We sell parts for radio-controlled models online, mostly to people who build small cars and aircraft. We need our own micro hobby servo to steer the cars and move the control surfaces of the aircraft.

1. Volume is 300,000 a year. Factory cost is at most US$1.80 each, with lead and plug.
2. It fits the usual micro mount: a panel cut-out of 23.5 x 12.5 mm and two 2 mm tapping screws 28 mm apart. It may be 36 mm long over the mount, and may reach 19 mm below the mounting face and 15 mm above it.
3. It takes our existing arms: 20-tooth spline, 4.8 mm across, socket 3.5 mm deep, held by a 2 mm tapping screw. Customers push them on with up to 30 N.
4. It turns 180 degrees for command pulses of 500 to 2,500 microseconds.
5. Stall torque is 0.196 N m on 4.8 V, enough for 2 kg on a 10 mm arm, and 0.235 N m on 6 V. Unloaded speed is 500 degrees per second on 6 V.
6. It runs from the receiver's 4.8 to 6 V and draws at most 6 W. The lead is at least 250 mm long, ends in a three-way JR plug (2.54 mm pitch, supply in the middle), and must fold down through the cut-out.
7. Mass is at most 14 g with the lead.
8. It ships in a padded envelope and should survive a 1 m drop. A jammed linkage must not burn it out, and turning it by hand past its range must not ruin it. These are our usual returns.
9. Our returns bench must be able to open it, look at the drive and close it again with a small screwdriver.
10. It is used outdoors in dry weather, in air of any humidity.
11. The maker is a plastics moulder with a hand assembly line. Case moulds must open straight, without slides. The shop normally holds 0.07 mm.

# The design

**What the ratings ask of the motor**

The cut-out leaves room for a 23 x 12 mm body, so the motor comes from the smallest stock sizes. A flat-sided brushed motor of 10 x 8 x 12 mm gives 1.9 N mm at stall and 21,000 rpm unloaded on 6 V. It draws 0.85 A at stall, or 5.1 W, which is inside the 6 W limit.

I allow 0.93 efficiency for each of four gear stages, and lose about 6% of the voltage in lead and bridge. Then 0.196 N m on 4.8 V needs a ratio of at least 183:1. A speed of 500 deg/s is 83 rpm, which caps the ratio at 252:1 with nothing left for run-up. I choose 194:1. That gives 1.9 x 194 x 0.75 x 0.94 = 260 N mm on 6 V and 208 N mm on 4.8 V.

**Four stages folded onto two shafts**

Four stages in a row, each on its own axis, would put the motor 24.3 mm from the output, longer than the cut-out. I fold them back and forth between two axes 6.2 mm apart, with the motor 5.7 mm further on. Output to motor is then 11.9 mm.

Three stages would save a gear, but each would need about 5.8:1. A 9-tooth pinion and a 52-tooth wheel on 6.2 mm centres make the wheel 10.6 mm across at its pitch circle. That is the whole room between 0.7 mm walls, before the tips are added.

The motor stands upright. Lying down, its 12 mm and the 9 mm position sensor would fill 21 of the 21.2 mm inside, and the drive would have to turn a corner.

**Teeth for the stall**

The stages are 8:49, 11:39, 10:31 and 9:26. The module grows from 0.2 to 0.35 mm and the face from 0.8 to 4.2 mm as the torque rises. All pinions are shifted outward so that so few teeth are not undercut.

At 260 N mm the last mesh carries 260 / 4.6 = 56 N. I estimate 85 MPa at its tooth roots, against about 90 MPa that acetal bears in bending. Brass gears would have margin, but they cost more and weigh more, so the price aim led me to moulded acetal, greased. A lasting load should stay under a third of stall.

The motor pinion is nylon. It has to stretch over a knurled 0.8 mm shaft, and it runs against an acetal wheel.

**An output without a ball bearing**

A ball bearing would also cut into the price. The output's 5.0 mm journal instead runs in a 5.08 mm bore in the top cover, 1.0 mm long with its lead-in. Its lower end sits on the sensor's shaft, so the sensor reads the output directly, with no gear play between them.

That shaft is therefore an axle. The last mesh puts about 57 N on the output at the rated 0.235 N m, and some 21 N of it reaches the sensor's bush. Over 4.6 mm that is 97 N mm, or 450 MPa in a 1.3 mm shaft. Common brass would yield, so the shaft is hardened steel. Gear B turns on it too, and gears A and C turn on a hardened 1.2 mm pin.

**A case in three layers**

Two shells split lengthwise would cut every bearing bore in half at the parting line. Three layers keep the bores whole, and every mould opens along the shafts without slides. The middle case has a 0.8 mm deck, with motor and sensor below it and gears above. The top cover carries the output bearing, the pin's upper socket and the mounting ears. The bottom cover closes the electronics.

Four 1 x 20 mm screws run from the bottom cover into the top cover and clamp all three. Beside them the wall is only 0.35 mm. ABS is the usual choice for such cases, but PBT flows better into walls that thin.

**Nylon swells, and the gears notice**

A nylon case would grow about 0.6% in room air and about 1% more in lasting damp. That last 1% is 0.06 mm between shafts, twice the zone of their seats. The case is therefore PBT, with the seats moulded at their full 6.2 and 5.7 mm. It takes up about 0.5% of water at most and grows by some 0.2%, or 0.01 mm between shafts.

The seats lie within a 0.03 mm zone and small bores are held to 0.01 mm either way. That is closer than the shop's normal 0.07 mm. The seats in each part come from one mould half, and the core pins are ground to size after the first shots.

**Hand-turning and jams**

The controller ends travel at 90 degrees each way. A lug on the output meets two blocks in the top cover 10 degrees further on. The total of 200 degrees stays inside the sensor's 220, so a hand can't overrun it. The lug fills three tooth gaps that never mesh.

If the motor drives fully for 2 s and the output doesn't move, the controller falls back to a third of the current. That is 0.27² x 7.1 = 0.5 W in the motor. Full drive returns when the command changes, so steering against a jam can still overheat the motor. How often it may return has to be worked out and capped in the controller.

**Board and lead**

An upright board between motor and sensor would offer about 120 mm². Flat under both, it measures 18.4 x 9.8 mm, about 165 mm² without its cut corners and the motor's hole. The motor tags and sensor legs solder straight into it, so no wires run between them. Two ledges 0.1 mm below its edges back it in a drop.

The lead is a ribbon of three 1.1 mm cores. A tongue on the middle case squeezes it to 0.9 mm in the bottom cover's slot, which takes pulls off the solder. Outside, a groove 0.9 mm deep lets the lead fold down.

**Assembly and the returns bench**

The pin is pressed into the deck. Sensor and motor go in from below and are glued. Gears A, B and C drop on in turn, the output is pushed onto the sensor shaft, and the top cover follows. Then come the board with its lead, the bottom cover, the screws and the labels.

To open it, the bench removes four screws. The side label ends 0.4 mm short of both seams; across them, it would have to be slit with a knife. Only three small crush ribs grip the output on its shaft, so a thumb can refit it.

**Check against the brief**

1. Cost: not shown to stay within US$1.80. Parts, moulds and hand assembly have to be costed for 300,000 a year. Plain bearings, slide-free moulds and direct soldering serve it; metal gears work against it.
2. Mount: met. The body is 23 x 12.1 mm with its label, for a cut-out of 23.5 x 12.5 mm. It is 32.3 mm over the ears (limit 36), 16.5 mm below the mounting face (19) and 13.1 mm above (15), with 2.1 mm holes 28 mm apart.
3. Arms: spline size and length met, with 20 teeth, 4.8 mm across and 3.5 mm long. A 1.6 mm hole takes the 2 mm screw. The 30 N push passes through the sensor into its glue, and is to be tested.
4. Travel: stops and sensor allow 180 degrees. The controller's circuit and program, which must match it to pulses of 500 to 2,500 microseconds, aren't in the model yet.
5. Torque: 0.208 and 0.260 N m by calculation, against 0.196 and 0.235 N m. The losses are estimates, so it is to be tested. Steady speed is 21,000 / 194 = 108 rpm, or 648 deg/s; the time for a short move is to be tested.
6. Power: met at stall, with 5.1 W in the motor, but not yet shown when it reverses. At speed, the motor's own voltage would nearly double the draw, so the controller first shorts its tags until the output turns at under a tenth of its full speed. That leaves at most 6 x 6.6 / 7.1 = 5.6 W, to which the board's own draw has to be added; the short surge is to be measured. Lead and plug: met, with about 300 mm of lead and a JR plug. Folded, the lead stands 0.2 mm proud of the end, inside the cut-out's 0.5 mm of play; the bend is to be tried.
7. Mass: about 9.4 g plus under 3 g of lead and plug. Aluminium gears add about 0.6 g, which makes some 13 g, an estimate to be weighed. Brass gears would add about 3 g and break the limit.
8. Drop, jam and hand-turning: missed with acetal gears, which a stall in the heat or a blow on the arm can strip; with metal gears and the cap on full drive, to be tested.
9. Opening: met. A small cross-head screwdriver opens and closes it, and no label crosses a seam.
10. Dry use: there are no seals. By calculation, damp air moves the shafts in the PBT case only 0.01 mm apart, a third of their zone; damp, drop and the filling of the 0.35 mm walls are to be tested.
11. No slides: met. Normal tolerance: missed at the gear seats, the small bores, the output's bearing and the gear teeth (0.06 mm of room at their tips), which need precision moulding. Can the maker do that, or may those parts be bought in? The aluminium ones must be, as the maker moulds only plastics.

The weak spot is the last gear stage. A stall on 6 V in a hot car, or a blow on the arm, can strip it. A model aircraft can then fall on someone. The two meshes before it bear about 80 and 90% of its stress and would strip next, so gears A, B and C and the output's toothed rim must be hard-anodised aluminium. The output's hub stays acetal, moulded into the rim, for the arm's tapping screw and the crush ribs. How the pinions are cut so close to their wheels, how the rim grips the hub, and the price have to be worked out; the rim's hold and the wear, also of the nylon pinion, are to be tested. Free play at the output, about 2 degrees by estimate, is the compromise that stays.

The model below still has acetal gears. The metal ones, the controller, the costing and the answer on moulding hold up its release.

design.py (build123d, millimetres) builds the pieces and their assembly, and ends with product, the parts list, where each made piece names the folder of its shop programs. Its other words: bodies: what moves as one, the first standing still; joins: how the copies of a body hold; joints: a tree, each at 0 in the pose drawn; couples: gears, screws, belts and cables; cables: drawn only; order: each copy with the way it comes from, and how far; show: about six seconds of the product at work; yearly: how many are made in a year; spec: the ratings, loads, sizes and flows of such a product; drives: what moves each axis; tools: tool points with their payload; tolerances: datums, sizes and fits that matter, by piece. Part 1 of 2:

FILE: design.py
"""Digital micro servo, 9 g class: four plastic spur stages, 194:1, 180 degrees, 0.235 N m at stall on 6 V."""

import math
from collections import namedtuple

from build123d import *


# The servo's own frame: origin in the middle of the bottom face, x away from the lead, z toward the spline.

# Case
LENGTH = 23
WIDTH = 12
CORNER_R = 0.5
EDGE_R = 0.25
LOWER_SEAM = 6.3
UPPER_SEAM = 16.5
SHOULDER = 22.1
WALL = 0.9
DRAFT, LIP_DRAFT = 0.5, 3  # degrees
FIT = 0.05  # a side, between the case parts
SEAT_FIT = 0.02  # on the diameter of a push fit
LEAD_IN, MOUTH = 0.2, 0.3  # chamfers, and the depth of a bore's lead-in
POST_D = 2.6  # round each case screw
ROOM_R, FLOOR_R = 0.45, 0.3  # inside corners
RECESS_WALL = 0.65  # round each screw recess

# Shafts
OUTPUT_X = -5.5
CENTRES = 6.2
MOTOR_CENTRES = 5.7
PIN_X = OUTPUT_X + CENTRES
MOTOR_X = PIN_X + MOTOR_CENTRES
SWELL = 0  # the PBT case hardly grows in air, so its seats are moulded at full distance

# Top cover
EAR_SPAN = 32.3
EAR_T = 1.9
EAR_PITCH = 28  # micro servo mount: two 2 mm screws, cut-out 23.5 x 12.5
EAR_HOLE_D = 2.1
EAR_SLOT = 1.2
EAR_RIM = 0.6
EAR_POCKET = 0.9
TOWER_TOP = 25.6
LARGE_LOBE_D = 12.8
SMALL_LOBE_D = 7
LOBE_BLEND_R = 1.2
RING_D, RING_H = 8, 0.3
BOSS_D, BOSS_H = 2.8, 0.6
TOWER_ROOF = TOWER_TOP - 0.7
GEAR_WALL = 0.7  # where the wheels pass
SOCKET_D = 2.4  # upper seat of the gear pin
PILOT_D = 0.8
STOP_R, STOP_OUTER_R, STOP_ARC = 3, 5.9, 30  # radii and degrees of each stop block

# Middle case
DECK, DECK_T = 14.9, 0.8
DECK_UNDER = DECK - DECK_T
LIP_T, LIP_H, LIP_GAP = 0.7, 0.7, 6.4  # locate the top cover, open beside each wheel
PIN_BOSS_D = 2.6
POCKET_DEPTH = 5  # partition and ribs on the motor's flats
RIB_W, RIB_PITCH = 0.8, 3.6
POT_RIB_R, POT_RIB_PITCH, POT_RIB_L, POT_RIB_GRIP = 0.6, 4.4, 3, 0.04  # four ribs that squeeze the potentiometer
THRUST_R, THRUST_ARC = 2.45, 230  # outer radius and degrees of the boss under gear B
TONGUE_T, LEAD_GAP = 1.35, 0.9  # the tongue squeezes the lead by a fifth

# Bottom cover
FLOOR = 0.8
LEDGE_W = 0.8  # along both sides, under the board's edges
RECESS, RECESS_DEPTH, RECESS_R = 2.3, 1, 1.1
GROOVE_W, GROOVE_DEPTH = 3.8, 0.9
SLOT_W = 3.8
DIMPLE_X, DIMPLE_D, DIMPLE_DEPTH = 1, 2.4, 0.25
GATE_D = 1
SPIGOT_H, SPIGOT_LONG, SPIGOT_SHORT = 0.7, 17, 6  # half-wall lips in the lower seam

# Case screws
SCREW_PITCH_X, SCREW_PITCH_Y = 21, 10
SCREW_HEAD_D, SCREW_HEAD_H = 1.8, 0.9
CROSS_L, CROSS_W, CROSS_DEPTH = 1.2, 0.28, 0.6  # cross recess PH00
SCREW_D, SCREW_L, SCREW_THREAD_L, SCREW_LEAD = 1, 20, 5, 0.32
SCREW_ROOM = 0.5  # past the tip
SCREW_HOLE_D = 1.3  # at the lower seam

# Involute gears: module, teeth of pinion and wheel, centres, the wheel's face, pressure angle, the pinion's profile shift
# in modules (the wheel's follows from the centres), outside diameters of pinion and wheel, and backlash
Stage = namedtuple("Stage", "module pinion wheel centres face pressure shift pinion_d wheel_d backlash")
STAGE_1 = Stage(0.2, 8, 49, MOTOR_CENTRES, 0.8, 20, 0.8, 2.2, 10, 0.05)
STAGE_2 = Stage(0.25, 11, 39, CENTRES, 0.9, 25, 0.2, 3.34, 9.96, 0.04)
STAGE_3 = Stage(0.3, 10, 31, CENTRES, 2, 25, 0.3, 3.74, 9.76, 0.04)
STAGE_4 = Stage(0.35, 9, 26, CENTRES, 4.2, 25, 0.3, 4.02, 9.72, 0.03)
TIP_ROOM, ROOT_H = 0.06, 0.12  # under the mating tips, and the least height of a round root
RUNNING = 0.03  # play of a gear on its shaft
END_PLAY = 0.15  # of each stack
WHEEL_GAP, STOP_GAP = 0.25, 0.2  # between wheels, and under the stop blocks
GRIP, KNURL_GRIP = 0.03, 0.01  # interference of a plain and of a knurled shaft in plastic
KNURL_H, KNURL_RIDGES = 0.025, 8  # on the motor's shaft
CRUSH_H, CRUSH_R, CRUSH_PITCH = 0.05, 0.15, 0.6  # ribs in the sensor shaft's seat
GEAR_A_Z = DECK + END_PLAY
GEAR_B_Z = GEAR_A_Z + STAGE_1.face + WHEEL_GAP
GEAR_C_Z = GEAR_B_Z + STAGE_2.face + WHEEL_GAP
OUTPUT_Z = GEAR_C_Z + STAGE_3.face + WHEEL_GAP
GEAR_C_TOP = OUTPUT_Z + STAGE_4.face
HUB_D, OUTPUT_HUB_D, RIM_T = 4.6, 3.4, 0.9  # inside and outside a wheel's web
WEB_T = 1
WELL_D, WELL_DEPTH = 1.2, 0.3  # sunk round each gear's pin gate
GATE_A_R, GATE_B_R, GATE_C_R, GATE_OUTPUT_R = 1.9, 3.2, 2.2, 4  # clear of the faces that the gears run on
PINION_Z, PINION_H, PINION_CAP = DECK + FIT, 1.8, 0.4  # the cap stops the pinion on the shaft's end
PIN_D, PIN_L = 1.2, 13
PIN_Z = TOWER_TOP - END_PLAY - PIN_L

# Output: micro servo spline, 4.8 mm, 20 teeth, for arms with a 2 mm tapping screw
SPLINE_D, SPLINE_ROOT_D, SPLINE_TEETH = 4.8, 4.4, 20
SPLINE_GAP, SPLINE_FLANK = 0.75, 52  # each groove's cutting form: width and degrees
SPLINE_TIP, SPLINE_L, SPLINE_CHAMFER = 29.6, 3.5, 0.35
ARM_HOLE_D, ARM_HOLE_DEPTH = 1.6, 4.6
JOURNAL_D, JOURNAL_PLAY = 5, 0.08
COLLAR_D = 5.8
LUG_ARC = 3 * 360 / STAGE_4.wheel  # degrees: the lug fills three gaps that never mesh
TRAVEL = 90  # degrees each way, for pulses of 500 to 2500 microseconds
OVERTRAVEL = 10  # degrees on to the hard stops

# Motor, size M10
MOTOR_D, MOTOR_FLATS, MOTOR_L = 10, 8, 12
MOTOR_CAP_L, MOTOR_CAN_T = 1.2, 0.35
MOTOR_BOSS_D, MOTOR_BOSS_H = 4, 0.7
MOTOR_TAIL_D, MOTOR_TAIL_H = 3.2, 0.6
MOTOR_SHAFT_D = 0.8
ARMATURE_D, ARMATURE_L, ARMATURE_SLOT, AIR_GAP = 6.6, 6, 0.8, 0.15
COMMUTATOR_D = 2
TAG_PITCH, TAG_W, TAG_T = 6.6, 0.6, 0.2

# Potentiometer, 9 mm
POT_SIZE, POT_H, POT_CORNER = 9, 4, 1.6
POT_BUSH_D = 3.2
HOOK_Y, HOOK_T, HOOK_W, HOOK_ROOT = 3.9, 0.5, 1.6, 3.5  # outer face of each snap arm, its section, and its root under the deck
BARB, BARB_H, BARB_PLAY = 0.3, 0.8, 0.05
POT_ROTOR_D, POT_ROTOR_H, POT_FLOAT = 5, 1.6, 0.04
POT_JOURNAL_D, POT_SHAFT_D, POT_FLAT = 2, 1.3, 1
POT_SEAT_DEPTH, POT_PILOT = 4, 1.6  # in the output gear, and its round part; the gear stops on the shaft's end
POT_SHAFT_TOP = OUTPUT_Z + POT_SEAT_DEPTH
LEG_X, LEG_PITCH, LEG_W, LEG_T, LEG_DROP = 1.1, 2, 0.5, 0.25, 3.4

# Control board
BOARD_L, BOARD_W, BOARD_T, BOARD_CORNER = 18.4, 9.8, 0.8, 1.7
BOARD_TOP = DECK_UNDER - MOTOR_L
BOARD_Z = BOARD_TOP - BOARD_T
BOARD_PLAY = 0.1  # over its ledges
TAIL_HOLE_D = MOTOR_TAIL_D + 0.2
SOLDER_HOLE_D, SOLDER_TAIL = 0.8, 0.3
LEAD_PAD_X, LEAD_PAD_PITCH = -7.5, 1.7

# Labels, printing left off
FILM = 0.1
SIDE_LABEL_L, SIDE_LABEL_W, SIDE_LABEL_Z = 21.2, 9.4, 11.4  # short of both seams, so that the case opens without a knife
TOP_LABEL_L, TOP_LABEL_W, TOP_LABEL_X = 6.2, 11, 7.8
LABEL_R = 0.5

# Lead and plug: JR servo plug, three sockets at 2.54 mm for 0.64 mm square pins
CORE_D = 1.1
LEAD_Z = 4.6
PLUG_L, PLUG_W, PLUG_T = 14.3, 8, 2.7
PLUG_NOSE_L, PLUG_STEP, PLUG_KEY = 9.8, 0.1, 0.6
PLUG_PITCH = 2.54
PLUG_CELL, PLUG_MOUTH, PLUG_FRONT = 1.8, 0.9, 0.8
CONTACT_L, CONTACT_BOX_L, CONTACT_T, CONTACT_PIN = 11, 6, 0.2, 0.64

ON_BASE = (Align.CENTER, Align.CENTER, Align.MIN)


def level(z):
    return Plane.XY.offset(z)


def polar(radius, angle):
    return Vector(radius, 0).rotate(Axis.Z, angle)


def drafted(outline, start, end, angle=DRAFT):
    """An outline drawn from one height to another, narrowing on its way by the mould's draft."""
    pull = Plane((0, 0, start), z_dir=(0, 0, end - start))
    prisms = [Solid.extrude(level(start) * face, (0, 0, end - start)) for face in outline.faces()]
    return Compound([p.draft([f for f in p.faces() if abs(f.normal_at().Z) < 0.5], pull, angle) for p in prisms])


def hollow(outline, start, floor):
    """A drafted room with rounded corners at its floor."""
    room = drafted(outline, start, floor).solid()
    return room.fillet(FLOOR_R, room.edges().group_by(Axis.Z)[-1 if floor > start else 0])


def screw_places():
    return GridLocations(SCREW_PITCH_X, SCREW_PITCH_Y, 2, 2)


def screw_holes(end):
    """The ways of the case screws, from the lower seam up or down."""
    with BuildSketch() as holes:
        with screw_places():
            Circle(SCREW_HOLE_D / 2)
    return drafted(holes.sketch, LOWER_SEAM, end)


def case_outline(length=LENGTH):
    with BuildSketch() as case:
        RectangleRounded(length, WIDTH, CORNER_R)
    return case.sketch


def room_outline(inset=0, end_wall=WALL):
    """The inside of the case, with a screw post in each corner; end_wall is the wall at the lead's end."""
    with BuildSketch() as room:
        with Locations(((end_wall - WALL) / 2, 0)):
            Rectangle(LENGTH - WALL - end_wall - 2 * inset, WIDTH - 2 * WALL - 2 * inset)
        with screw_places():
            Circle(POST_D / 2 + inset, mode=Mode.SUBTRACT)
        fillet(room.vertices(), ROOM_R)
    return room.sketch


def tower_outline(inset):
    """Two lobes, cut flat where they meet the sides and the end of the case."""
    with BuildSketch() as tower:
        with Locations((OUTPUT_X, 0)):
            Circle(LARGE_LOBE_D / 2 - inset)
        with Locations((PIN_X, 0)):
            Circle(SMALL_LOBE_D / 2 - inset)
        Rectangle(LENGTH - 2 * inset, WIDTH - 2 * inset, mode=Mode.INTERSECT)
        fillet([v for v in tower.vertices() if abs(v.Y) > 1], LOBE_BLEND_R)
    return tower.sketch


def sector(inner, outer, start, end):
    """Part of a ring, from one angle to the other."""
    with BuildSketch() as part_ring:
        with BuildLine():
            CenterArc((0, 0), outer, start, end - start)
            Line(polar(outer, end), polar(inner, end))
            CenterArc((0, 0), inner, end, start - end)
            Line(polar(inner, start), polar(outer, start))
        make_face()
    return part_ring.sketch


def involute(angle):
    return math.tan(angle) - angle


def toothed(stage, teeth, shift, tip, root, toward):
    """A spur gear's outline with round roots, and with one tooth pointing at the angle toward."""
    pressure = math.radians(stage.pressure)
    pitch_d = stage.module * teeth
    base = pitch_d / 2 * math.cos(pressure)
    foot = max(base, root + ROOT_H)
    flank = (foot, (foot + tip) / 2, tip)
    step = 360 / teeth

    def half(r):
        """Half a tooth's thickness at that radius, in degrees."""
        at_pitch = (math.pi / 2 + 2 * shift * math.tan(pressure)) / teeth - stage.backlash / 2 / pitch_d
        return math.degrees(at_pitch + involute(pressure) - involute(math.acos(min(base / r, 1))))

    with BuildSketch() as gear:
        with BuildLine():
            for mid in (toward + k * step for k in range(teeth)):
                ThreePointArc(*(polar(r, mid - half(r)) for r in flank))
                ThreePointArc(polar(tip, mid - half(tip)), polar(tip, mid), polar(tip, mid + half(tip)))
                ThreePointArc(*(polar(r, mid + half(r)) for r in reversed(flank)))
                ThreePointArc(polar(foot, mid + half(foot)), polar(root, mid + step / 2), polar(foot, mid + step - half(foot)))
        make_face()
    return gear.sketch


def root_radius(stage, mate_d):
    return stage.centres - mate_d / 2 - TIP_ROOM


def pinion_outline(stage, toward):
    """A tooth points at the mating wheel."""
    return toothed(stage, stage.pinion, stage.shift, stage.pinion_d / 2, root_radius(stage, stage.wheel_d), toward)


def wheel_outline(stage, toward):
    """A gap points at the mating pinion."""
    teeth, pressure = stage.pinion + stage.wheel, math.radians(stage.pressure)
    working = math.acos(stage.module * teeth / 2 * math.cos(pressure) / stage.centres)
    shift = (involute(working) - involute(pressure)) * teeth / (2 * math.tan(pressure)) - stage.shift
    return toothed(stage, stage.wheel, shift, stage.wheel_d / 2, root_radius(stage, stage.pinion_d), toward + 180 / stage.wheel)


def rim_radius(stage):
    """The inside of a wheel's toothed rim."""
    return root_radius(stage, stage.pinion_d) - RIM_T


def gate_well(radius):
    """The pin gate tears off on the floor of this well, so that its scar lies inside the gear's underside."""
    return Solid.make_cone(WELL_D / 2, WELL_D / 2 - WELL_DEPTH / 2, WELL_DEPTH, Plane((-radius, 0, 0)))


def flatted(d, across):
    """The section of the sensor shaft's driving end."""
    with BuildSketch() as section:
        Circle(d / 2)
        with Locations((across - d / 2, 0)):
            Rectangle(d, d, align=(Align.MIN, Align.CENTER), mode=Mode.SUBTRACT)
    return section.sketch


def motor_outline(inset=0):
    with BuildSketch() as can:
        Circle(MOTOR_D / 2 - inset)
        Rectangle(MOTOR_FLATS - 2 * inset, MOTOR_D, mode=Mode.INTERSECT)
    return can.sketch


def spigot_outline(grow):
    """The inner half of the wall, along both sides and the motor's end."""
    with BuildSketch() as lips:
        Rectangle(SPIGOT_LONG + 2 * grow, WIDTH - WALL + 2 * grow)
        Rectangle((LENGTH - WALL) / 2 + grow, SPIGOT_SHORT + 2 * grow, align=(Align.MIN, Align.CENTER))
    return lips.sketch


def lead_slot():
    """The notch in the bottom cover's rim."""
    with BuildSketch() as slot:
        with Locations((-LENGTH / 2, 0)):
            Rectangle(2 * (GROOVE_DEPTH + 1.5 * WALL), SLOT_W)
    return drafted(slot.sketch, LOWER_SEAM, LEAD_Z - LEAD_GAP / 2, LIP_DRAFT)


def seats(swell):
    """The places of output, gear pin and motor in a case part that has yet to swell by so much."""
    return [x / (1 + swell) for x in (OUTPUT_X, PIN_X, MOTOR_X)]


def make_top_cover(swell=0):
    output_x, pin_x, _ = seats(swell)
    with BuildPart() as ears:
        add(drafted(case_outline(EAR_SPAN), UPPER_SEAM, UPPER_SEAM + EAR_T))
        fillet(ears.edges().group_by(Axis.Z)[-1], EDGE_R)
    with BuildPart() as tower:
        add(drafted(tower_outline(0), UPPER_SEAM, TOWER_TOP))
        fillet(tower.edges().group_by(Axis.Z)[-1], EDGE_R)
    with BuildPart() as cover:
        add(drafted(case_outline(), UPPER_SEAM, SHOULDER))
        fillet(cover.edges().group_by(Axis.Z)[-1], EDGE_R)
        add(ears.part)
        add(tower.part)
        # Ring round the output, and boss over the gear pin
        with Locations((OUTPUT_X, 0, TOWER_TOP)):
            Cylinder(RING_D / 2, RING_H, align=ON_BASE)
        fillet(cover.edges().group_by(Axis.Z)[-1], RING_H / 2)
        with Locations((PIN_X, 0, TOWER_TOP)):
            Cylinder(BOSS_D / 2, BOSS_H, align=ON_BASE)
        fillet(cover.edges().group_by(Axis.Z)[-1], EDGE_R)
        # Slotted ear holes, and two pockets under each ear
        with BuildSketch(level(UPPER_SEAM)):
            with GridLocations(EAR_PITCH, 0, 2, 1):
                Circle(EAR_HOLE_D / 2)
            with GridLocations(EAR_SPAN, 0, 2, 1):
                Rectangle(EAR_SPAN - EAR_PITCH, EAR_SLOT)
        extrude(amount=EAR_T, mode=Mode.SUBTRACT)
        with BuildSketch(level(UPPER_SEAM)) as pockets:
            Rectangle(EAR_SPAN - 2 * EAR_RIM, WIDTH - 2 * EAR_RIM)
            Rectangle(LENGTH + EAR_RIM, WIDTH, mode=Mode.SUBTRACT)
            Rectangle(EAR_SPAN, EAR_SLOT + 2 * EAR_RIM, mode=Mode.SUBTRACT)
            with GridLocations(EAR_PITCH, 0, 2, 1):
                Circle(EAR_HOLE_D / 2 + EAR_RIM, mode=Mode.SUBTRACT)
            fillet(pockets.vertices(), EDGE_R)
        extrude(amount=EAR_POCKET, mode=Mode.SUBTRACT)
        # Gear room
        add(hollow(room_outline(), UPPER_SEAM, SHOULDER - WALL), mode=Mode.SUBTRACT)
        add(hollow(tower_outline(GEAR_WALL), UPPER_SEAM, TOWER_ROOF), mode=Mode.SUBTRACT)
        # Two blocks that stop the output's lug
        stop = 180 - TRAVEL - OVERTRAVEL - LUG_ARC / 2
        for start in (stop - STOP_ARC, -stop):
            block = sector(STOP_R, STOP_OUTER_R, start, start + STOP_ARC)
            extrude(Pos(OUTPUT_X, 0, TOWER_ROOF) * block, TOWER_ROOF - GEAR_C_TOP - STOP_GAP, dir=(0, 0, -1))
        # Bearing of the output, and socket of the gear pin, both led in
        bore = (JOURNAL_D + JOURNAL_PLAY) / 2
        with Locations((output_x, 0, TOWER_ROOF)):
            Cylinder(bore, TOWER_TOP + RING_H - TOWER_ROOF, align=ON_BASE, mode=Mode.SUBTRACT)
            Cone(bore + LEAD_IN / 2, bore, MOUTH, align=ON_BASE, mode=Mode.SUBTRACT)
        socket = GEAR_C_TOP + END_PLAY
        with Locations((pin_x, 0, socket)):
            Cylinder(SOCKET_D / 2, TOWER_ROOF - socket, align=ON_BASE)
            Cylinder((PIN_D + SEAT_FIT) / 2, TOWER_TOP - socket, align=ON_BASE, mode=Mode.SUBTRACT)
            Cone((PIN_D + SEAT_FIT) / 2 + LEAD_IN, (PIN_D + SEAT_FIT) / 2, MOUTH, align=ON_BASE, mode=Mode.SUBTRACT)
        # Pilot holes of the case screws
        with Locations(level(UPPER_SEAM)), screw_places():
            Cylinder(PILOT_D / 2, RECESS_DEPTH + SCREW_L + SCREW_ROOM - UPPER_SEAM, align=ON_BASE, mode=Mode.SUBTRACT)
            Cone(SCREW_HOLE_D / 2, PILOT_D / 2, 2 * SCREW_LEAD, align=ON_BASE, mode=Mode.SUBTRACT)
    return cover.part


def make_middle_case(swell=0):
    output_x, pin_x, motor_x = seats(swell)
    with BuildPart() as case:
        add(drafted(case_outline(), LOWER_SEAM, UPPER_SEAM))
        # Room for motor and potentiometer, with the tongue's rib up its end wall
        add(hollow(room_outline(), LOWER_SEAM, DECK_UNDER), mode=Mode.SUBTRACT)
        with BuildSketch(mode=Mode.PRIVATE) as rib:
            with Locations((WALL / 2 - LENGTH / 2, 0)):
                Rectangle(TONGUE_T - WALL / 2, SLOT_W - 2 * FIT, align=(Align.MIN, Align.CENTER))
        add(drafted(rib.sketch, LOWER_SEAM, DECK_UNDER, -DRAFT))
        extrude(level(LOWER_SEAM) * spigot_outline(0), SPIGOT_H + END_PLAY, mode=Mode.SUBTRACT)
        # Tongue that closes the lead's slot and grips the lead
        with BuildSketch(mode=Mode.PRIVATE) as tongue:
            with Locations((-LENGTH / 2, 0)):
                Rectangle(TONGUE_T, SLOT_W - 2 * FIT, align=(Align.MIN, Align.CENTER))
        add(drafted(tongue.sketch, LOWER_SEAM, LEAD_Z + LEAD_GAP / 2, LIP_DRAFT))
        # Partition and ribs on the motor's flats, and the gear pin's boss
        flat = MOTOR_FLATS / 2 + FIT
        with BuildSketch(mode=Mode.PRIVATE) as ribs:
            with Locations((motor_x - flat, 0)):
                Rectangle(WALL, WIDTH - WALL, align=(Align.MAX, Align.CENTER))
            with Locations((motor_x + flat, 0)), GridLocations(0, RIB_PITCH, 1, 2):
                Rectangle(WALL, RIB_W, align=(Align.MIN, Align.CENTER))
        add(drafted(ribs.sketch, DECK_UNDER, DECK_UNDER - POCKET_DEPTH))
        with Locations((pin_x, 0, PIN_Z - WALL)):
            Cylinder(PIN_BOSS_D / 2, DECK_UNDER - PIN_Z + WALL, align=ON_BASE)
        # Ribs that squeeze the potentiometer's square body, so that it can't turn
        rib_y = POT_SIZE / 2 - POT_RIB_GRIP + POT_RIB_R
        with Locations((output_x, 0, DECK_UNDER - POT_RIB_L)), GridLocations(POT_RIB_PITCH, 2 * rib_y, 2, 2):
            Cylinder(POT_RIB_R, POT_RIB_L, align=ON_BASE)
            Cone(POT_RIB_R - MOUTH, POT_RIB_R, 3 * MOUTH, align=(Align.CENTER, Align.CENTER, Align.MAX))
        # Lips for the top cover round a sunken deck, open where gears A and B pass
        add(drafted(room_outline(FIT), UPPER_SEAM, UPPER_SEAM + LIP_H, LIP_DRAFT))
        sweep = WIDTH / 2 - GEAR_WALL
        with BuildSketch(level(DECK)):
            add(room_outline(LIP_T))
            with Locations((OUTPUT_X + CENTRES / 2, 0)):
                RectangleRounded(CENTRES + LIP_GAP, 2 * sweep, ROOM_R)
            with Locations((OUTPUT_X, 0)):
                Circle(sweep)
                RectangleRounded(2 * sweep, LIP_GAP, ROOM_R)
        extrude(amount=UPPER_SEAM + LIP_H - DECK, mode=Mode.SUBTRACT)
        # Seats of the gear pin, the motor and the potentiometer, each led in
        with Locations((pin_x, 0, DECK)):
            Cylinder(SOCKET_D / 2, GEAR_A_Z - DECK, align=ON_BASE)
        with Locations((pin_x, 0, PIN_Z)):
            Cylinder((PIN_D - GRIP) / 2, GEAR_A_Z - PIN_Z, align=ON_BASE, mode=Mode.SUBTRACT)
        with Locations((pin_x, 0, GEAR_A_Z - MOUTH)):
            Cone((PIN_D - GRIP) / 2, (PIN_D + LEAD_IN) / 2, MOUTH, align=ON_BASE, mode=Mode.SUBTRACT)
        for x, seat in ((motor_x, (MOTOR_BOSS_D + SEAT_FIT) / 2), (output_x, (POT_BUSH_D + SEAT_FIT) / 2)):
            with Locations((x, 0, DECK_UNDER)):
                Cylinder(seat, DECK_T, align=ON_BASE, mode=Mode.SUBTRACT)
                Cone(seat + LEAD_IN, seat, LEAD_IN, align=ON_BASE, mode=Mode.SUBTRACT)
        # Boss that gear B runs on, open toward gear A
        thrust = sector((POT_BUSH_D + SEAT_FIT) / 2, THRUST_R, 180 - THRUST_ARC / 2, 180 + THRUST_ARC / 2)
        extrude(Pos(output_x, 0, DECK) * thrust, GEAR_B_Z - DECK, dir=(0, 0, 1))
        # Windows for the potentiometer's hooks
        window = HOOK_T + BARB + LEAD_IN
        with Locations((output_x, 0, DECK_UNDER)), GridLocations(0, 2 * HOOK_Y - window, 1, 2):
            Box(HOOK_W + 2 * FIT, window, DECK_T, align=ON_BASE, mode=Mode.SUBTRACT)
        add(screw_holes(UPPER_SEAM), mode=Mode.SUBTRACT)
    return case.part


def make_bottom_cover():
    with BuildPart() as cover:
        add(drafted(case_outline(), LOWER_SEAM, 0))
        fillet(cover.edges().group_by(Axis.Z)[0], EDGE_R)
        # Room for the board, with a wall round each screw recess
        add(hollow(room_outline(end_wall=GROOVE_DEPTH + WALL), LOWER_SEAM, FLOOR), mode=Mode.SUBTRACT)
        corner = RECESS + RECESS_WALL
        with BuildSketch(level(FLOOR)):
            with GridLocations(LENGTH, WIDTH, 2, 2):
                RectangleRounded(2 * corner, 2 * corner, RECESS_R + RECESS_WALL)
            Rectangle(LENGTH - WALL, WIDTH - WALL, mode=Mode.INTERSECT)
        extrude(amount=RECESS_DEPTH + RECESS_WALL - FLOOR)
        # The board hangs on its solder joints; two ledges back its whole length in a knock
        with BuildSketch(level(FLOOR)):
            Rectangle(LENGTH - 2 * RECESS - RECESS_WALL, WIDTH - WALL)
            Rectangle(LENGTH, WIDTH - 2 * (WALL + LEDGE_W), mode=Mode.SUBTRACT)
        extrude(amount=BOARD_Z - BOARD_PLAY - FLOOR)
        # Lips that enter the middle case
        with BuildSketch(mode=Mode.PRIVATE) as lips:
            add(spigot_outline(-FIT))
            Rectangle(LENGTH - 2 * WALL, WIDTH - 2 * WALL, mode=Mode.SUBTRACT)
        add(drafted(lips.sketch, LOWER_SEAM, LOWER_SEAM + SPIGOT_H, LIP_DRAFT))
        # Recesses and holes of the case screws
        with BuildSketch(mode=Mode.PRIVATE) as recesses:
            with GridLocations(LENGTH, WIDTH, 2, 2):
                RectangleRounded(2 * RECESS, 2 * RECESS, RECESS_R)
        add(drafted(recesses.sketch, 0, RECESS_DEPTH, LIP_DRAFT), mode=Mode.SUBTRACT)
        add(screw_holes(RECESS_DEPTH), mode=Mode.SUBTRACT)
        # Groove and slot of the lead
        with BuildSketch(mode=Mode.PRIVATE) as groove:
            with Locations((-LENGTH / 2, 0)):
                RectangleRounded(2 * GROOVE_DEPTH, GROOVE_W, CORNER_R)
        add(drafted(groove.sketch, 0, LEAD_Z - LEAD_GAP / 2), mode=Mode.SUBTRACT)
        add(lead_slot(), mode=Mode.SUBTRACT)
        # Dimple, with the stub of the gate in it
        with Locations((DIMPLE_X, 0, 0)):
            Cone(DIMPLE_D / 2, DIMPLE_D / 2 - 2 * DIMPLE_DEPTH, DIMPLE_DEPTH, align=ON_BASE, mode=Mode.SUBTRACT)
            Cylinder(GATE_D / 2, DIMPLE_DEPTH, align=ON_BASE)
    return cover.part


def make_output_gear():
    face, tip = STAGE_4.face, SPLINE_TIP - OUTPUT_Z
    collar = TOWER_ROOF - END_PLAY - OUTPUT_Z
    lug = (180 - LUG_ARC / 2, 180 + LUG_ARC / 2)
    with BuildPart() as spline:
        with BuildSketch(level(tip - SPLINE_L)):
            Circle(SPLINE_D / 2)
            with PolarLocations(SPLINE_ROOT_D / 2, SPLINE_TEETH):
                Trapezoid(SPLINE_GAP, SPLINE_D - SPLINE_ROOT_D, SPLINE_FLANK, rotation=90, align=(Align.CENTER, Align.MAX), mode=Mode.SUBTRACT)
        extrude(amount=SPLINE_L)
        with BuildSketch(Plane.XZ):
            Polygon((SPLINE_D / 2 - SPLINE_CHAMFER, tip), (SPLINE_D / 2 + SPLINE_CHAMFER, tip - 3 * SPLINE_CHAMFER), (SPLINE_D / 2 + SPLINE_CHAMFER, tip), align=None)
        revolve(axis=Axis.Z, mode=Mode.SUBTRACT)
    with BuildPart() as gear:
        # Wheel, cored from below, thrust collar and stop lug
        extrude(wheel_outline(STAGE_4, 0), face)
        extrude(sector(JOURNAL_D / 2, STAGE_4.wheel_d / 2, *lug), collar, dir=(0, 0, 1))
        with BuildSketch():
            Circle(rim_radius(STAGE_4))
            Circle(OUTPUT_HUB_D / 2, mode=Mode.SUBTRACT)
        extrude(amount=face / 2, mode=Mode.SUBTRACT)
        fillet(gear.edges().filter_by_position(Axis.Z, face / 2, face / 2).filter_by(GeomType.CIRCLE), FLOOR_R)
        add(gate_well(GATE_OUTPUT_R), mode=Mode.SUBTRACT)
        with Locations(level(face)):
            Cylinder(COLLAR_D / 2, collar - face, align=ON_BASE)
            Cylinder(JOURNAL_D / 2, tip - SPLINE_L - face, align=ON_BASE)
        add(spline.part)
        with Locations(level(tip)):
            CounterSinkHole(ARM_HOLE_D / 2, ARM_HOLE_D / 2 + LEAD_IN, ARM_HOLE_DEPTH, 90)
        # Seat of the sensor shaft: only three crush ribs are tight, two on the flat and one opposite, so that a thumb
        # pushes the gear home with about 17 N; its floor stops it and leaves gear B its end play
        bore = (POT_SHAFT_D + SEAT_FIT) / 2
        flat = POT_FLAT + SEAT_FIT - bore
        Cylinder(bore, POT_PILOT, align=ON_BASE, mode=Mode.SUBTRACT)
        with BuildSketch(level(POT_PILOT)):
            add(flatted(2 * bore, POT_FLAT + SEAT_FIT))
            with Locations((CRUSH_H - CRUSH_R - bore, 0), *((flat - CRUSH_H + CRUSH_R, side * CRUSH_PITCH / 2) for side in (-1, 1))):
                Circle(CRUSH_R, mode=Mode.SUBTRACT)
        extrude(amount=POT_SEAT_DEPTH - POT_PILOT, mode=Mode.SUBTRACT)
        Cone(bore + LEAD_IN / 2, bore, MOUTH, align=ON_BASE, mode=Mode.SUBTRACT)
    return gear.part


def compound_gear(wheel, wheel_toward, pinion, pinion_toward, height, shaft, gate):
    """A wheel with the next stage's pinion on top of it; a wide wheel has a sunken web."""
    face, bore = wheel.face, (shaft + RUNNING) / 2
    with BuildPart() as gear:
        extrude(wheel_outline(wheel, wheel_toward), face)
        if face > WEB_T:
            with BuildSketch(level(face)):
                Circle(rim_radius(wheel))
                Circle(HUB_D / 2, mode=Mode.SUBTRACT)
            extrude(amount=WEB_T - face, mode=Mode.SUBTRACT)
        extrude(level(face) * pinion_outline(pinion, pinion_toward), height - face)
        Cylinder(bore, height, align=ON_BASE, mode=Mode.SUBTRACT)
        Cone(bore + LEAD_IN / 2, bore, MOUTH, align=ON_BASE, mode=Mode.SUBTRACT)
        add(gate_well(gate), mode=Mode.SUBTRACT)
    return gear.part


def make_gear_a():
    return compound_gear(STAGE_1, 0, STAGE_2, 180, GEAR_C_Z - GEAR_A_Z, PIN_D, GATE_A_R)


def make_gear_b():
    return compound_gear(STAGE_2, 0, STAGE_3, 0, OUTPUT_Z - END_PLAY - GEAR_B_Z, POT_SHAFT_D, GATE_B_R)


def make_gear_c():
    return compound_gear(STAGE_3, 180, STAGE_4, 180, GEAR_C_TOP - GEAR_C_Z, PIN_D, GATE_C_R)


def make_motor_pinion():
    with BuildPart() as pinion:
        extrude(pinion_outline(STAGE_1, 180), PINION_H)
        Cylinder((MOTOR_SHAFT_D - KNURL_GRIP) / 2, PINION_H - PINION_CAP, align=ON_BASE, mode=Mode.SUBTRACT)
    return pinion.part


def make_gear_pin():
    with BuildPart() as pin:
        Cylinder(PIN_D / 2, PIN_L, align=ON_BASE)
        chamfer(pin.edges().filter_by(GeomType.CIRCLE), LEAD_IN / 2)
    return pin.part


def make_motor_can():
    """Steel can with its magnets and front bush; the front face is at z = 0."""
    length = MOTOR_L - MOTOR_CAP_L
    with BuildPart() as can:
        extrude(motor_outline(), -length)
        fillet(can.edges().group_by(Axis.Z)[-1], MOTOR_CAN_T)
        Cylinder(MOTOR_BOSS_D / 2, MOTOR_BOSS_H, align=ON_BASE)
        chamfer(can.edges().group_by(Axis.Z)[-1], LEAD_IN / 2)
        with Locations(level(-length)):
            Cylinder(ARMATURE_D / 2 + AIR_GAP, length - 2 * MOTOR_CAN_T, align=ON_BASE, mode=Mode.SUBTRACT)
        Cylinder((MOTOR_SHAFT_D + SEAT_FIT) / 2, length, mode=Mode.SUBTRACT)
    return can.part


def make_motor_end_cap():
    """Brush holder with the rear bush and the slots of two solder tags."""
    with BuildPart() as cap:
        extrude(level(-MOTOR_L) * motor_outline(), MOTOR_CAP_L)
        with Locations(level(-MOTOR_L - MOTOR_TAIL_H)):
            Cylinder(MOTOR_TAIL_D / 2, MOTOR_TAIL_H, align=ON_BASE)
        with Locations(level(-MOTOR_L - MOTOR_TAIL_H / 3)):
            Cylinder((MOTOR_SHAFT_D + SEAT_FIT) / 2, MOTOR_L, align=ON_BASE, mode=Mode.SUBTRACT)
        with Locations(level(-MOTOR_L)), GridLocations(0, TAG_PITCH, 1, 2):
            Box(TAG_W, TAG_T, MOTOR_CAP_L, align=ON_BASE, mode=Mode.SUBTRACT)
    return cap.part


def make_motor_tag():
    """The end of a brush, through the end cap and the board."""
    with BuildPart() as tag:
        Box(TAG_W, TAG_T, SOLDER_TAIL + BOARD_T + MOTOR_CAP_L, align=ON_BASE)
        chamfer(tag.edges().filter_by(Axis.Y).group_by(Axis.Z)[0], LEAD_IN)
    return tag.part


def make_motor_rotor():
    """Shaft with a straight knurl under the pinion, three-pole armature and commutator."""
    front = -2 * MOTOR_CAN_T - END_PLAY
    with BuildPart() as rotor:
        with Locations(level(-MOTOR_L)):
            Cylinder(MOTOR_SHAFT_D / 2, MOTOR_L + PINION_Z + PINION_H - PINION_CAP - DECK_UNDER, align=ON_BASE)
        chamfer(rotor.edges().group_by(Axis.Z)[-1], LEAD_IN / 2)
        with BuildSketch(level(PINION_Z - DECK_UNDER)):
            with PolarLocations(MOTOR_SHAFT_D / 2 - KNURL_H, KNURL_RIDGES):
                RegularPolygon(2 * KNURL_H, 4)
        extrude(amount=PINION_H - PINION_CAP - MOUTH)
        with Locations(level(MOTOR_CAP_L + END_PLAY - MOTOR_L)):
            Cylinder(COMMUTATOR_D / 2, MOTOR_L - MOTOR_CAP_L - END_PLAY + front, align=ON_BASE)
        with BuildSketch(level(front - COMMUTATOR_D / 2)):
            Circle(ARMATURE_D / 2)
            with PolarLocations(ARMATURE_D / 2, 3):
                Rectangle(ARMATURE_D / 2, ARMATURE_SLOT, mode=Mode.SUBTRACT)
        extrude(amount=-ARMATURE_L)
    return rotor.part


def make_potentiometer():
    """Body with its bush and two snap hooks; the face that lies on the deck is at z = 0."""
    with BuildPart() as pot:
        with BuildSketch() as body:
            Rectangle(POT_SIZE, POT_SIZE)
            chamfer(body.vertices(), POT_CORNER)
        extrude(amount=-POT_H)
        Cylinder(POT_BUSH_D / 2, DECK_T, align=ON_BASE)
        chamfer(pot.edges().group_by(Axis.Z)[-1], LEAD_IN / 2)
        notch, catch = POT_SIZE / 2 - HOOK_Y + HOOK_T + BARB, DECK_T + BARB_PLAY
        with Locations(level(-HOOK_ROOT)), GridLocations(0, POT_SIZE - notch, 1, 2):
            Box(HOOK_W + 2 * BARB, notch, HOOK_ROOT, align=ON_BASE, mode=Mode.SUBTRACT)
        with BuildSketch(Plane.YZ):
            with BuildLine():
                Polyline((HOOK_Y - HOOK_T, -HOOK_ROOT), (HOOK_Y, -HOOK_ROOT), (HOOK_Y, catch), (HOOK_Y + BARB, catch),
                         (HOOK_Y - HOOK_T / 4, catch + BARB_H), (HOOK_Y - HOOK_T, catch + BARB_H), close=True)
            make_face()
            mirror(about=Plane.YZ)
        extrude(amount=HOOK_W / 2, both=True)
        with Locations(level(-POT_H / 2)):
            Cylinder(POT_ROTOR_D / 2 + END_PLAY, POT_ROTOR_H + POT_FLOAT, mode=Mode.SUBTRACT)
        Cylinder((POT_JOURNAL_D + SEAT_FIT) / 2, 3 * POT_H, mode=Mode.SUBTRACT)
        with Locations((POT_SIZE / 2, 0, -LEG_DROP)), GridLocations(0, LEG_PITCH, 1, 3):
            Box(2 * POT_CORNER, LEG_W, LEG_T, mode=Mode.SUBTRACT)
    return pot.part


def make_potentiometer_leg():
    """A terminal, out of the body's side and down through the board."""
    reach, foot = LEG_X - OUTPUT_X, BOARD_Z - SOLDER_TAIL - DECK_UNDER
    with BuildPart() as leg:
        with BuildSketch(Plane.XZ):
            with BuildLine():
                FilletPolyline((POT_SIZE / 2 - POT_CORNER, -LEG_DROP), (reach, -LEG_DROP), (reach, foot), radius=2 * LEG_T)
            trace(line_width=LEG_T)
        extrude(amount=LEG_W / 2, both=True)
    return leg.part


def make_potentiometer_shaft():
    """Wiper disc and shaft: gear B turns on the round part, and the flat engages the output gear."""
    flat_from = OUTPUT_Z + POT_PILOT - LEAD_IN
    with BuildPart() as shaft:
        with Locations(level(-POT_H)):
            Cylinder(POT_JOURNAL_D / 2, POT_H + GEAR_B_Z - END_PLAY - DECK_UNDER, align=ON_BASE)
        with Locations(level(-POT_H / 2)):
            Cylinder(POT_ROTOR_D / 2, POT_ROTOR_H)
        Cylinder(POT_SHAFT_D / 2, flat_from - DECK_UNDER, align=ON_BASE)
        extrude(level(flat_from - DECK_UNDER) * flatted(POT_SHAFT_D, POT_FLAT), POT_SHAFT_TOP - flat_from)
        chamfer(shaft.edges().group_by(Axis.Z)[-1], LEAD_IN / 2)
    return shaft.part


LEAD_PADS = [(LEAD_PAD_X, k * LEAD_PAD_PITCH) for k in (-1, 0, 1)]  # signal, supply, ground
LEG_PADS = [(LEG_X, k * LEG_PITCH) for k in (-1, 0, 1)]
TAG_PADS = [(MOTOR_X, k * TAG_PITCH / 2) for k in (-1, 1)]


def make_control_board():
    with BuildPart() as board:
        with BuildSketch() as outline:
            Rectangle(BOARD_L, BOARD_W)
            chamfer(outline.vertices(), BOARD_CORNER)
            with Locations((MOTOR_X, 0)):
                Circle(TAIL_HOLE_D / 2, mode=Mode.SUBTRACT)
            with Locations(*LEAD_PADS, *LEG_PADS, *TAG_PADS):
                Circle(SOLDER_HOLE_D / 2, mode=Mode.SUBTRACT)
        extrude(amount=BOARD_T)
    return board.part


def make_case_screw():
    """The face under the head is at z = 0, and the shank points to -z."""
    with BuildPart() as screw:
        Cylinder(SCREW_HEAD_D / 2, SCREW_HEAD_H, align=ON_BASE)
        fillet(screw.edges().group_by(Axis.Z)[-1], SCREW_HEAD_H / 2)
        with Locations(level(-SCREW_L)):
            Cylinder(SCREW_D / 2, SCREW_L, align=ON_BASE)
        chamfer(screw.edges().group_by(Axis.Z)[0], SCREW_D / 5)
        for upright in (Plane.XZ, Plane.YZ):
            with BuildSketch(upright):
                with Locations((0, SCREW_HEAD_H)):
                    Trapezoid(CROSS_L, CROSS_DEPTH, 55, rotation=180, align=(Align.CENTER, Align.MIN))
            extrude(amount=CROSS_W / 2, both=True, mode=Mode.SUBTRACT)
    return screw.part


def label(length, width):
    with BuildPart() as film:
        with BuildSketch():
            RectangleRounded(length, width, LABEL_R)
        extrude(amount=FILM)
    return film.part


def make_side_label():
    return label(SIDE_LABEL_L, SIDE_LABEL_W)


def make_shoulder_label():
    return label(TOP_LABEL_L, TOP_LABEL_W)


def make_plug_housing():
    """The lead enters at x = 0; two chamfers on the nose key it in the receiver."""
    with BuildPart() as plug:
        with BuildSketch(Plane.YZ) as grip:
            Rectangle(PLUG_W, PLUG_T)
            chamfer(grip.vertices().group_by(Axis.Y)[-1], PLUG_KEY / 2)
        extrude(amount=PLUG_L - PLUG_NOSE_L)
        with BuildSketch(Plane.YZ) as nose:
            Rectangle(PLUG_W - 4 * PLUG_STEP, PLUG_T - 2 * PLUG_STEP)
            chamfer(nose.vertices().group_by(Axis.Y)[-1], PLUG_KEY)
        extrude(amount=PLUG_L)
        chamfer(plug.edges().group_by(Axis.X)[-1], LEAD_IN)
        # Cells, pin holes and latch windows
        for size, depth in ((PLUG_CELL, PLUG_L - PLUG_FRONT), (PLUG_MOUTH, PLUG_L)):
            with BuildSketch(Plane.YZ):
                with GridLocations(PLUG_PITCH, 0, 3, 1):
                    RectangleRounded(size, size, size / 4)
            extrude(amount=depth, mode=Mode.SUBTRACT)
        with Locations((PLUG_L - PLUG_FRONT - CONTACT_BOX_L / 2, 0, -PLUG_T / 2)), GridLocations(0, PLUG_PITCH, 1, 3):
            Box(CONTACT_BOX_L / 2, PLUG_MOUTH, PLUG_T / 2, mode=Mode.SUBTRACT)
    return plug.part


def make_plug_contact():
    """Crimp barrel from x = 0, then the spring box, without its leaf and lance."""
    with BuildPart() as contact:
        with BuildSketch(Plane.YZ):
            Circle(CORE_D / 2 + CONTACT_T)
            Circle(CORE_D / 2, mode=Mode.SUBTRACT)
        extrude(amount=CONTACT_L - CONTACT_BOX_L)
        with BuildSketch(Plane.YZ.offset(CONTACT_L - CONTACT_BOX_L)):
            RectangleRounded(PLUG_CELL, PLUG_CELL, PLUG_CELL / 4)
            Rectangle(CONTACT_PIN, CONTACT_PIN, mode=Mode.SUBTRACT)
        extrude(amount=CONTACT_BOX_L)
    return contact.part


LYING = Pos(LENGTH / 2, 0, WIDTH / 2) * Rot(-90, 0, 0)
PLUG_LEAN = 9
PLUG_AT = Pos(-27.3, 9.8, 2.7) * Rot(0, 0, 169) * Rot(0, 3.5, 0) * Rot(PLUG_LEAN, 0, 0)
# The side label lies on the middle case's drafted wall
SIDE_LABEL_AT = Pos(0, (SIDE_LABEL_Z - LOWER_SEAM) * math.tan(math.radians(DRAFT)) - WIDTH / 2, SIDE_LABEL_Z) * Rot(90 - DRAFT, 0, 0)
CONTACT_X = PLUG_L - PLUG_FRONT - CONTACT_L


def placed(x, y, z, frame=LYING):
    return [round(v, 3) for v in (frame * Pos(x, y, z)).position]


# Guide points of its middle core: x, y, z, and the ribbon's twist in degrees (0: orange on top).
LEAD_PATH = [
    (-2.9, 4.3, 6.5, -10), (-7.8, 4.7, 7.9, -60), (-12.3, 3.7, 8.9, -110), (-17.3, 2.6, 9.4, -140), (-21.7, 1.9, 9.9, -170),
    (-26.6, 3.7, 9.9, -185), (-29.3, 8, 9.4, -190), (-27.9, 14, 7.2, -185), (-22.5, 17.5, 4.6, -180), (-15.4, 16.4, 3.2, -175),
    (-11.1, 11.6, 4.1, -175), (-11, 5.9, 5.6, -175), (-15.3, 1.6, 7.6, -180), (-21.5, 0.3, 9.5, -180), (-27, 2.1, 10.5, -185),
    (-30.4, 7, 10.2, -185), (-29.3, 14.4, 7.7, -185), (-22.6, 19.2, 5.7, -180), (-14.6, 17.7, 4.9, -175), (-9.7, 12.3, 4.5, -175),
    (-9.8, 5.6, 5.5, -175), (-14.8, 0.4, 7.8, -180), (-21.8, -1.1, 10.1, -180), (-27.6, 0.7, 11.3, -185), (-31.4, 6.1, 10.7, -185),
    (-30.9, 14, 8.3, -185), (-23.6, 20.8, 5.1, -180), (-14, 19.6, 3.8, -175), (-8.2, 12.8, 3.9, -175), (-8.8, 3.9, 5.6, -175),
    (-15, -1.4, 7.3, -175), (-22.5, -3.4, 11.2, -215), (-26.6, -0.6, 13.7, -270), (-26.8, 8.3, 11.6, -290), (-25.4, 12.3, 6.4, -265),
    (-24.4, 15.3, 3.1, -260), (-22.4, 19.6, 1.6, -280), (-18.7, 22.8, 2.3, -320), (-12, 20.5, 4.9, -365), (-10.3, 13.9, 7.4, -430),
    (-12.4, 9.3, 7.1, -485), (-14, 7.1, 3.7, -515), (-13.2, 2.9, 2.6, -475), (-12.4, -1.4, 5.3, -440), (-14.3, -3.2, 11.1, -540),
    (-16.6, 0.7, 12.2, -475), (-18.2, 6, 9.2, -450), (-21.8, 9.3, 4.4, -465),
]
LEAD_FAN = [1.2, 1.3, 1.7, 2.2]  # the cores part toward the plug


def lead_core(side):
    """One core from its solder pad to its contact; side is -1 for signal, 0 for supply and 1 for ground."""
    pitches = [CORE_D] * (len(LEAD_PATH) - len(LEAD_FAN)) + LEAD_FAN
    guides = [(*placed(x - LENGTH / 2, 0, LEAD_Z), 0, CORE_D) for x in (2, 0, -2)]
    guides += [(*row, pitch) for row, pitch in zip(LEAD_PATH, pitches)]
    guides += [(*placed(x, 0, 0, PLUG_AT), -450 - PLUG_LEAN, PLUG_PITCH) for x in (-2, 0, 2)]

    def middle(u):
        k = min(int(u), len(guides) - 4)
        t = u - k
        weights = ((1 - t) ** 3, 3 * t**3 - 6 * t**2 + 4, 3 * (t + t**2 - t**3) + 1, t**3)
        return [sum(w * row[i] for w, row in zip(weights, guides[k:])) / 6 for i in range(5)]

    def spot(u):
        *at, twist, pitch = middle(u)
        ahead = (Vector(middle(u + 0.001)[:3]) - Vector(at)).normalized()
        left = Vector(0, 0, 1).cross(ahead).normalized()
        across = ahead.cross(left) * math.cos(math.radians(twist)) + left * math.sin(math.radians(twist))
        return Vector(at) - across * side * pitch

    steps = [k / 2 for k in range(2 * (len(guides) - 3) + 1)]
    stations = [
        (placed(LEAD_PAD_X, side * LEAD_PAD_PITCH, BOARD_TOP + CORE_D / 2), [-0.35, 0.94, 0]),
        (placed(TONGUE_T - LENGTH / 2, side * CORE_D, LEAD_Z), [-1, 0, 0]),
        *((spot(u), (spot(u + 0.01) - spot(u)).normalized()) for u in steps),
        (placed(CONTACT_X + 2, side * PLUG_PITCH, 0, PLUG_AT), PLUG_AT.x_axis.direction),
    ]
    return [["case", [round(v, 2) for v in at], [round(v, 3) for v in way]] for at, way in stations]

if __name__ == "__main__":
    screw, contact, tag, leg = make_case_screw(), make_plug_contact(), make_motor_tag(), make_potentiometer_leg()
    assembly = Compound(children=[
        LYING * make_middle_case(),  # Middle case-1
        LYING * make_top_cover(),  # Top cover-1
        LYING * make_bottom_cover(),  # Bottom cover-1
        LYING * Pos(OUTPUT_X, 0, OUTPUT_Z) * make_output_gear(),  # Output gear-1
        LYING * Pos(PIN_X, 0, GEAR_C_Z) * make_gear_c(),  # Gear C-1
        LYING * Pos(OUTPUT_X, 0, GEAR_B_Z) * make_gear_b(),  # Gear B-1
        LYING * Pos(PIN_X, 0, GEAR_A_Z) * make_gear_a(),  # Gear A-1
        LYING * Pos(MOTOR_X, 0, PINION_Z) * make_motor_pinion(),  # Motor pinion-1
        LYING * Pos(PIN_X, 0, PIN_Z) * make_gear_pin(),  # Gear pin-1
        LYING * Pos(MOTOR_X, 0, DECK_UNDER) * make_motor_can(),  # Motor can-1
        LYING * Pos(MOTOR_X, 0, DECK_UNDER) * make_motor_end_cap(),  # Motor end cap-1
        LYING * Pos(MOTOR_X, 0, DECK_UNDER) * make_motor_rotor(),  # Motor rotor-1
        *[LYING * Pos(x, y, BOARD_Z - SOLDER_TAIL) * tag for x, y in TAG_PADS],  # Motor tag
        LYING * Pos(OUTPUT_X, 0, DECK_UNDER) * make_potentiometer(),  # Potentiometer-1
        LYING * Pos(OUTPUT_X, 0, DECK_UNDER) * make_potentiometer_shaft(),  # Potentiometer shaft-1
        *[LYING * Pos(OUTPUT_X, y, DECK_UNDER) * leg for _, y in LEG_PADS],  # Potentiometer leg
        LYING * Pos(0, 0, BOARD_Z) * make_control_board(),  # Control board-1
        *[LYING * place * Pos(0, 0, RECESS_DEPTH) * Rot(180, 0, 20) * screw for place in screw_places()],  # Case screw
        LYING * SIDE_LABEL_AT * make_side_label(),  # Side label-1
        LYING * Pos(TOP_LABEL_X, 0, SHOULDER) * make_shoulder_label(),  # Shoulder label-1
        PLUG_AT * make_plug_housing(),  # Plug housing-1
        *[PLUG_AT * Pos(CONTACT_X, k * PLUG_PITCH, 0) * contact for k in (-1, 0, 1)],  # Plug contact
    ])

UP, DOWN = [0, 1, 0], [0, -1, 0]  # along the output, toward the spline and away from it
ARM_L, ARM_Z = 10, SPLINE_TIP - SPLINE_L / 2
STALL_4V8, STALL_6V = 0.1962, 0.235  # N m: 2.0 and 2.4 kgf cm
MOTOR = "brushed DC motor M10, 10 x 8 x 12, 6 V, 21000 rpm, 1.9 mN m and 0.85 A at stall, knurled shaft 0.8"
# The sensor shaft is also the axle of the output and of gear B, so it is steel: brass would yield at stall.
POT = "servo potentiometer 9 mm, 5k linear, 220 degrees, hardened steel shaft 1.3 with flat"
PLUG = "JR servo plug on its supply and signal lead, 3 crimp sockets at 2.54 mm, 6 V DC 3 A"
CASE_FINISH, GEAR_FINISH, LABEL_FINISH = "#262426 plastic", "white plastic", "#37775c plastic"
CORES = [(-1, "#f59a23 plastic"), (0, "#dc2420 plastic"), (1, "#5c302c plastic")]  # orange, red and brown
# Precision moulding: sizes of the small bores and of the output's bearing, and the zone of a seat's position
BORE_BAND, JOURNAL_BAND, SEAT_ZONE = [-0.01, 0.01], [-0.02, 0.02], 0.03
SCREWS = [f"Case screw-{k}" for k in (1, 2, 3, 4)]
TAGS = [f"Motor tag-{k}" for k in (1, 2)]
LEGS = [f"Potentiometer leg-{k}" for k in (1, 2, 3)]
CONTACTS = [f"Plug contact-{k}" for k in (1, 2, 3)]

product = {
    "name": "Digital micro servo, 9 g class",
    "yearly": 300000,
    "pieces": {
        # Such cases are mostly ABS; this one is black PBT, which flows better into the 0.35 mm walls beside the screws. Nylon
        # would too, but it swells in damp air and moves the gear seats apart
        "Top cover": {"folder": "top_cover", "material": "PBT", "finish": CASE_FINISH},
        "Middle case": {"folder": "middle_case", "material": "PBT", "finish": CASE_FINISH},
        "Bottom cover": {"folder": "bottom_cover", "material": "PBT", "finish": CASE_FINISH},
        "Output gear": {"folder": "output_gear", "material": "acetal (POM)", "finish": GEAR_FINISH},
        "Gear C": {"folder": "gear_c", "material": "acetal (POM)", "finish": GEAR_FINISH},
        "Gear B": {"folder": "gear_b", "material": "acetal (POM)", "finish": GEAR_FINISH},
        "Gear A": {"folder": "gear_a", "material": "acetal (POM)", "finish": GEAR_FINISH},
        "Motor pinion": {"folder": "motor_pinion", "material": "PA6", "finish": GEAR_FINISH},
        "Control board": {"folder": "control_board", "material": "FR4", "finish": "green plastic"},
        "Side label": {"folder": "side_label", "material": "PET", "finish": LABEL_FINISH},
        "Shoulder label": {"folder": "shoulder_label", "material": "PET", "finish": LABEL_FINISH},
        "Gear pin": {"bought": "hardened, centreless ground steel pin 1.2 x 13", "material": "bearing steel 100Cr6", "finish": "steel", "grams": 0.11},
        # The motor's can includes its magnets, and the rotor its winding and commutator
        "Motor can": {"bought": MOTOR, "material": "steel", "finish": "zinc steel", "grams": 2.7},
        "Motor end cap": {"bought": MOTOR, "material": "PA6", "finish": "black plastic", "grams": 0.2},
        "Motor rotor": {"bought": MOTOR, "material": "steel", "finish": "copper", "grams": 1.1},
        "Motor tag": {"bought": MOTOR, "material": "brass", "finish": "brass", "grams": 0.003},
        "Potentiometer": {"bought": POT, "material": "PA6", "finish": "#7cc46a plastic", "grams": 0.4},
        "Potentiometer shaft": {"bought": POT, "material": "stainless steel 420", "finish": "steel", "grams": 0.3},
        "Potentiometer leg": {"bought": POT, "material": "brass", "finish": "nickel", "grams": 0.014},
        "Case screw": {"bought": "cross pan head tapping screw 1 x 20, nickel plated", "material": "steel", "finish": "nickel", "grams": 0.13,
                       "threads": [{"male": True, "d": SCREW_D, "pitch": -SCREW_LEAD, "from": [0, 0, SCREW_THREAD_L - SCREW_L], "to": [0, 0, -SCREW_L]}]},
        "Plug housing": {"bought": PLUG, "material": "PA6", "finish": CASE_FINISH, "grams": 0.2},
        "Plug contact": {"bought": PLUG, "material": "phosphor bronze", "finish": "brass", "grams": 0.07},
    },
    "bodies": {
        "case": ["Middle case-1"],
        "output": ["Output gear-1", "Potentiometer shaft-1"],
        "gear C": ["Gear C-1"],
        "gear B": ["Gear B-1"],
        "gear A": ["Gear A-1"],
        "rotor": ["Motor rotor-1", "Motor pinion-1"],
    },
    "joins": [
        ["Gear pin-1", "Middle case-1", "press"],  # also shut in between two blind holes
        ["Potentiometer-1", "Middle case-1", "snap"],  # between the four crush ribs, 0.08 tight
        ["Potentiometer-1", "Middle case-1", "glue"],  # along the ribs, clear of the shaft; it takes the push when an arm is fitted
        ["Motor can-1", "Middle case-1", "glue"],
        ["Motor pinion-1", "Motor rotor-1", "press"],  # 0.06 over the knurl
        ["Output gear-1", "Potentiometer shaft-1", "press"],  # 0.08 over the crush ribs, between the shaft's end and the roof
        *(["Control board-1", terminal, "solder"] for terminal in TAGS + LEGS),
        ["Side label-1", "Middle case-1", "glue"],  # self-adhesive; it ends short of both covers
        ["Shoulder label-1", "Top cover-1", "glue"],
    ],
    # The controller ends the output's range by the potentiometer's reading, whatever the pulse; the lug meets the stop blocks
    # 10 degrees further on, only when the output is turned by hand. Teeth and bores are greased.
    "joints": [
        {"name": "output", "type": "hinge", "on": "case", "moves": "output", "at": placed(OUTPUT_X, 0, TOWER_TOP), "axis": UP, "range": [-TRAVEL, TRAVEL]},
        {"name": "gear C", "type": "hinge", "on": "case", "moves": "gear C", "at": placed(PIN_X, 0, GEAR_C_Z + 1), "axis": UP},
        # Gear B turns on the sensor shaft, which itself turns with the output
        {"name": "gear B", "type": "hinge", "on": "case", "moves": "gear B", "at": placed(OUTPUT_X, 0, GEAR_B_Z + 1), "axis": UP},
        {"name": "gear A", "type": "hinge", "on": "case", "moves": "gear A", "at": placed(PIN_X, 0, GEAR_A_Z + 1), "axis": UP},
        {"name": "rotor", "type": "hinge", "on": "case", "moves": "rotor", "at": placed(MOTOR_X, 0, DECK_UNDER), "axis": UP},
    ],
    "couples": [
        {"follows": "gear C", "drive": "output", "ratio": -STAGE_4.wheel / STAGE_4.pinion, "between": ["Gear C-1", "Output gear-1"]},
        {"follows": "gear B", "drive": "gear C", "ratio": -STAGE_3.wheel / STAGE_3.pinion, "between": ["Gear B-1", "Gear C-1"]},
        {"follows": "gear A", "drive": "gear B", "ratio": -STAGE_2.wheel / STAGE_2.pinion, "between": ["Gear A-1", "Gear B-1"]},
        {"follows": "rotor", "drive": "gear A", "ratio": -STAGE_1.wheel / STAGE_1.pinion, "between": ["Motor pinion-1", "Gear A-1"]},
    ],
    # The motor is wound to give the rated torque and speed with 4.8 V at the plug, behind the lead and the bridge.
    # On 6 V it stalls a little above the rating, and the teeth of the last stage then have little to spare.
    # The controller guards against a blocked output: after 2 s of full drive with the potentiometer still, it falls back to
    # a third of the current (0.5 W in the motor) until the output moves or the command changes.
    # Before it reverses the motor, it shorts the two tags until the output turns at under a tenth of its full speed.
    "drives": [{"joint": "output", "by": ["Motor can-1", "Motor rotor-1"], "rated": STALL_4V8, "peak": STALL_6V, "speed": 500, "brake": False}],
    "tools": [{"on": "Output gear-1", "at": placed(OUTPUT_X + ARM_L, 0, ARM_Z), "payload_kg": 2}],
    # One rail: 4.8 to 6 V, 0.8 A at stall, from the receiver through the red and brown cores (28 AWG); there is no fuse or switch.
    # On the board: the H-bridge (1.8 A) drives the motor through its two tags, and a 3.3 V regulator feeds the controller
    # and the potentiometer, whose wiper leg reaches the controller's converter. The orange core brings the command pulse.
    "cables": [{"d": CORE_D, "finish": finish, "through": lead_core(side)} for side, finish in CORES],
    "order": [
        {"put": ["Middle case-1"]},
        {"put": ["Gear pin-1"], "from": UP, "travel": 5},
        {"put": ["Potentiometer-1", "Potentiometer shaft-1", *LEGS], "from": DOWN, "travel": 22},
        {"group": "motor", "steps": [
            {"put": ["Motor can-1", "Motor end cap-1", "Motor rotor-1", *TAGS]},
            {"put": ["Motor pinion-1"], "from": UP, "travel": 4},
        ]},
        {"put": ["@motor"], "from": DOWN, "travel": 18},
        {"put": ["Gear A-1"], "from": UP, "travel": 11},
        {"put": ["Gear B-1"], "from": UP, "travel": 10},
        {"put": ["Gear C-1"], "from": UP, "travel": 9},
        {"put": ["Output gear-1"], "from": UP, "travel": 7},  # pushed home on the shaft's end
        {"put": ["Top cover-1"], "from": UP, "travel": 15},
        # The plug comes crimped on its lead, which is soldered into the loose board; the two go in as one
        {"put": ["Control board-1", "Plug housing-1", *CONTACTS], "from": DOWN, "travel": 4},
        {"put": ["Bottom cover-1"], "from": DOWN, "travel": 8},
        {"put": SCREWS, "from": DOWN, "travel": 22},
        {"put": ["Side label-1"], "from": [0, 0, 1], "travel": 4},
        {"put": ["Shoulder label-1"], "from": UP, "travel": 9},
    ],
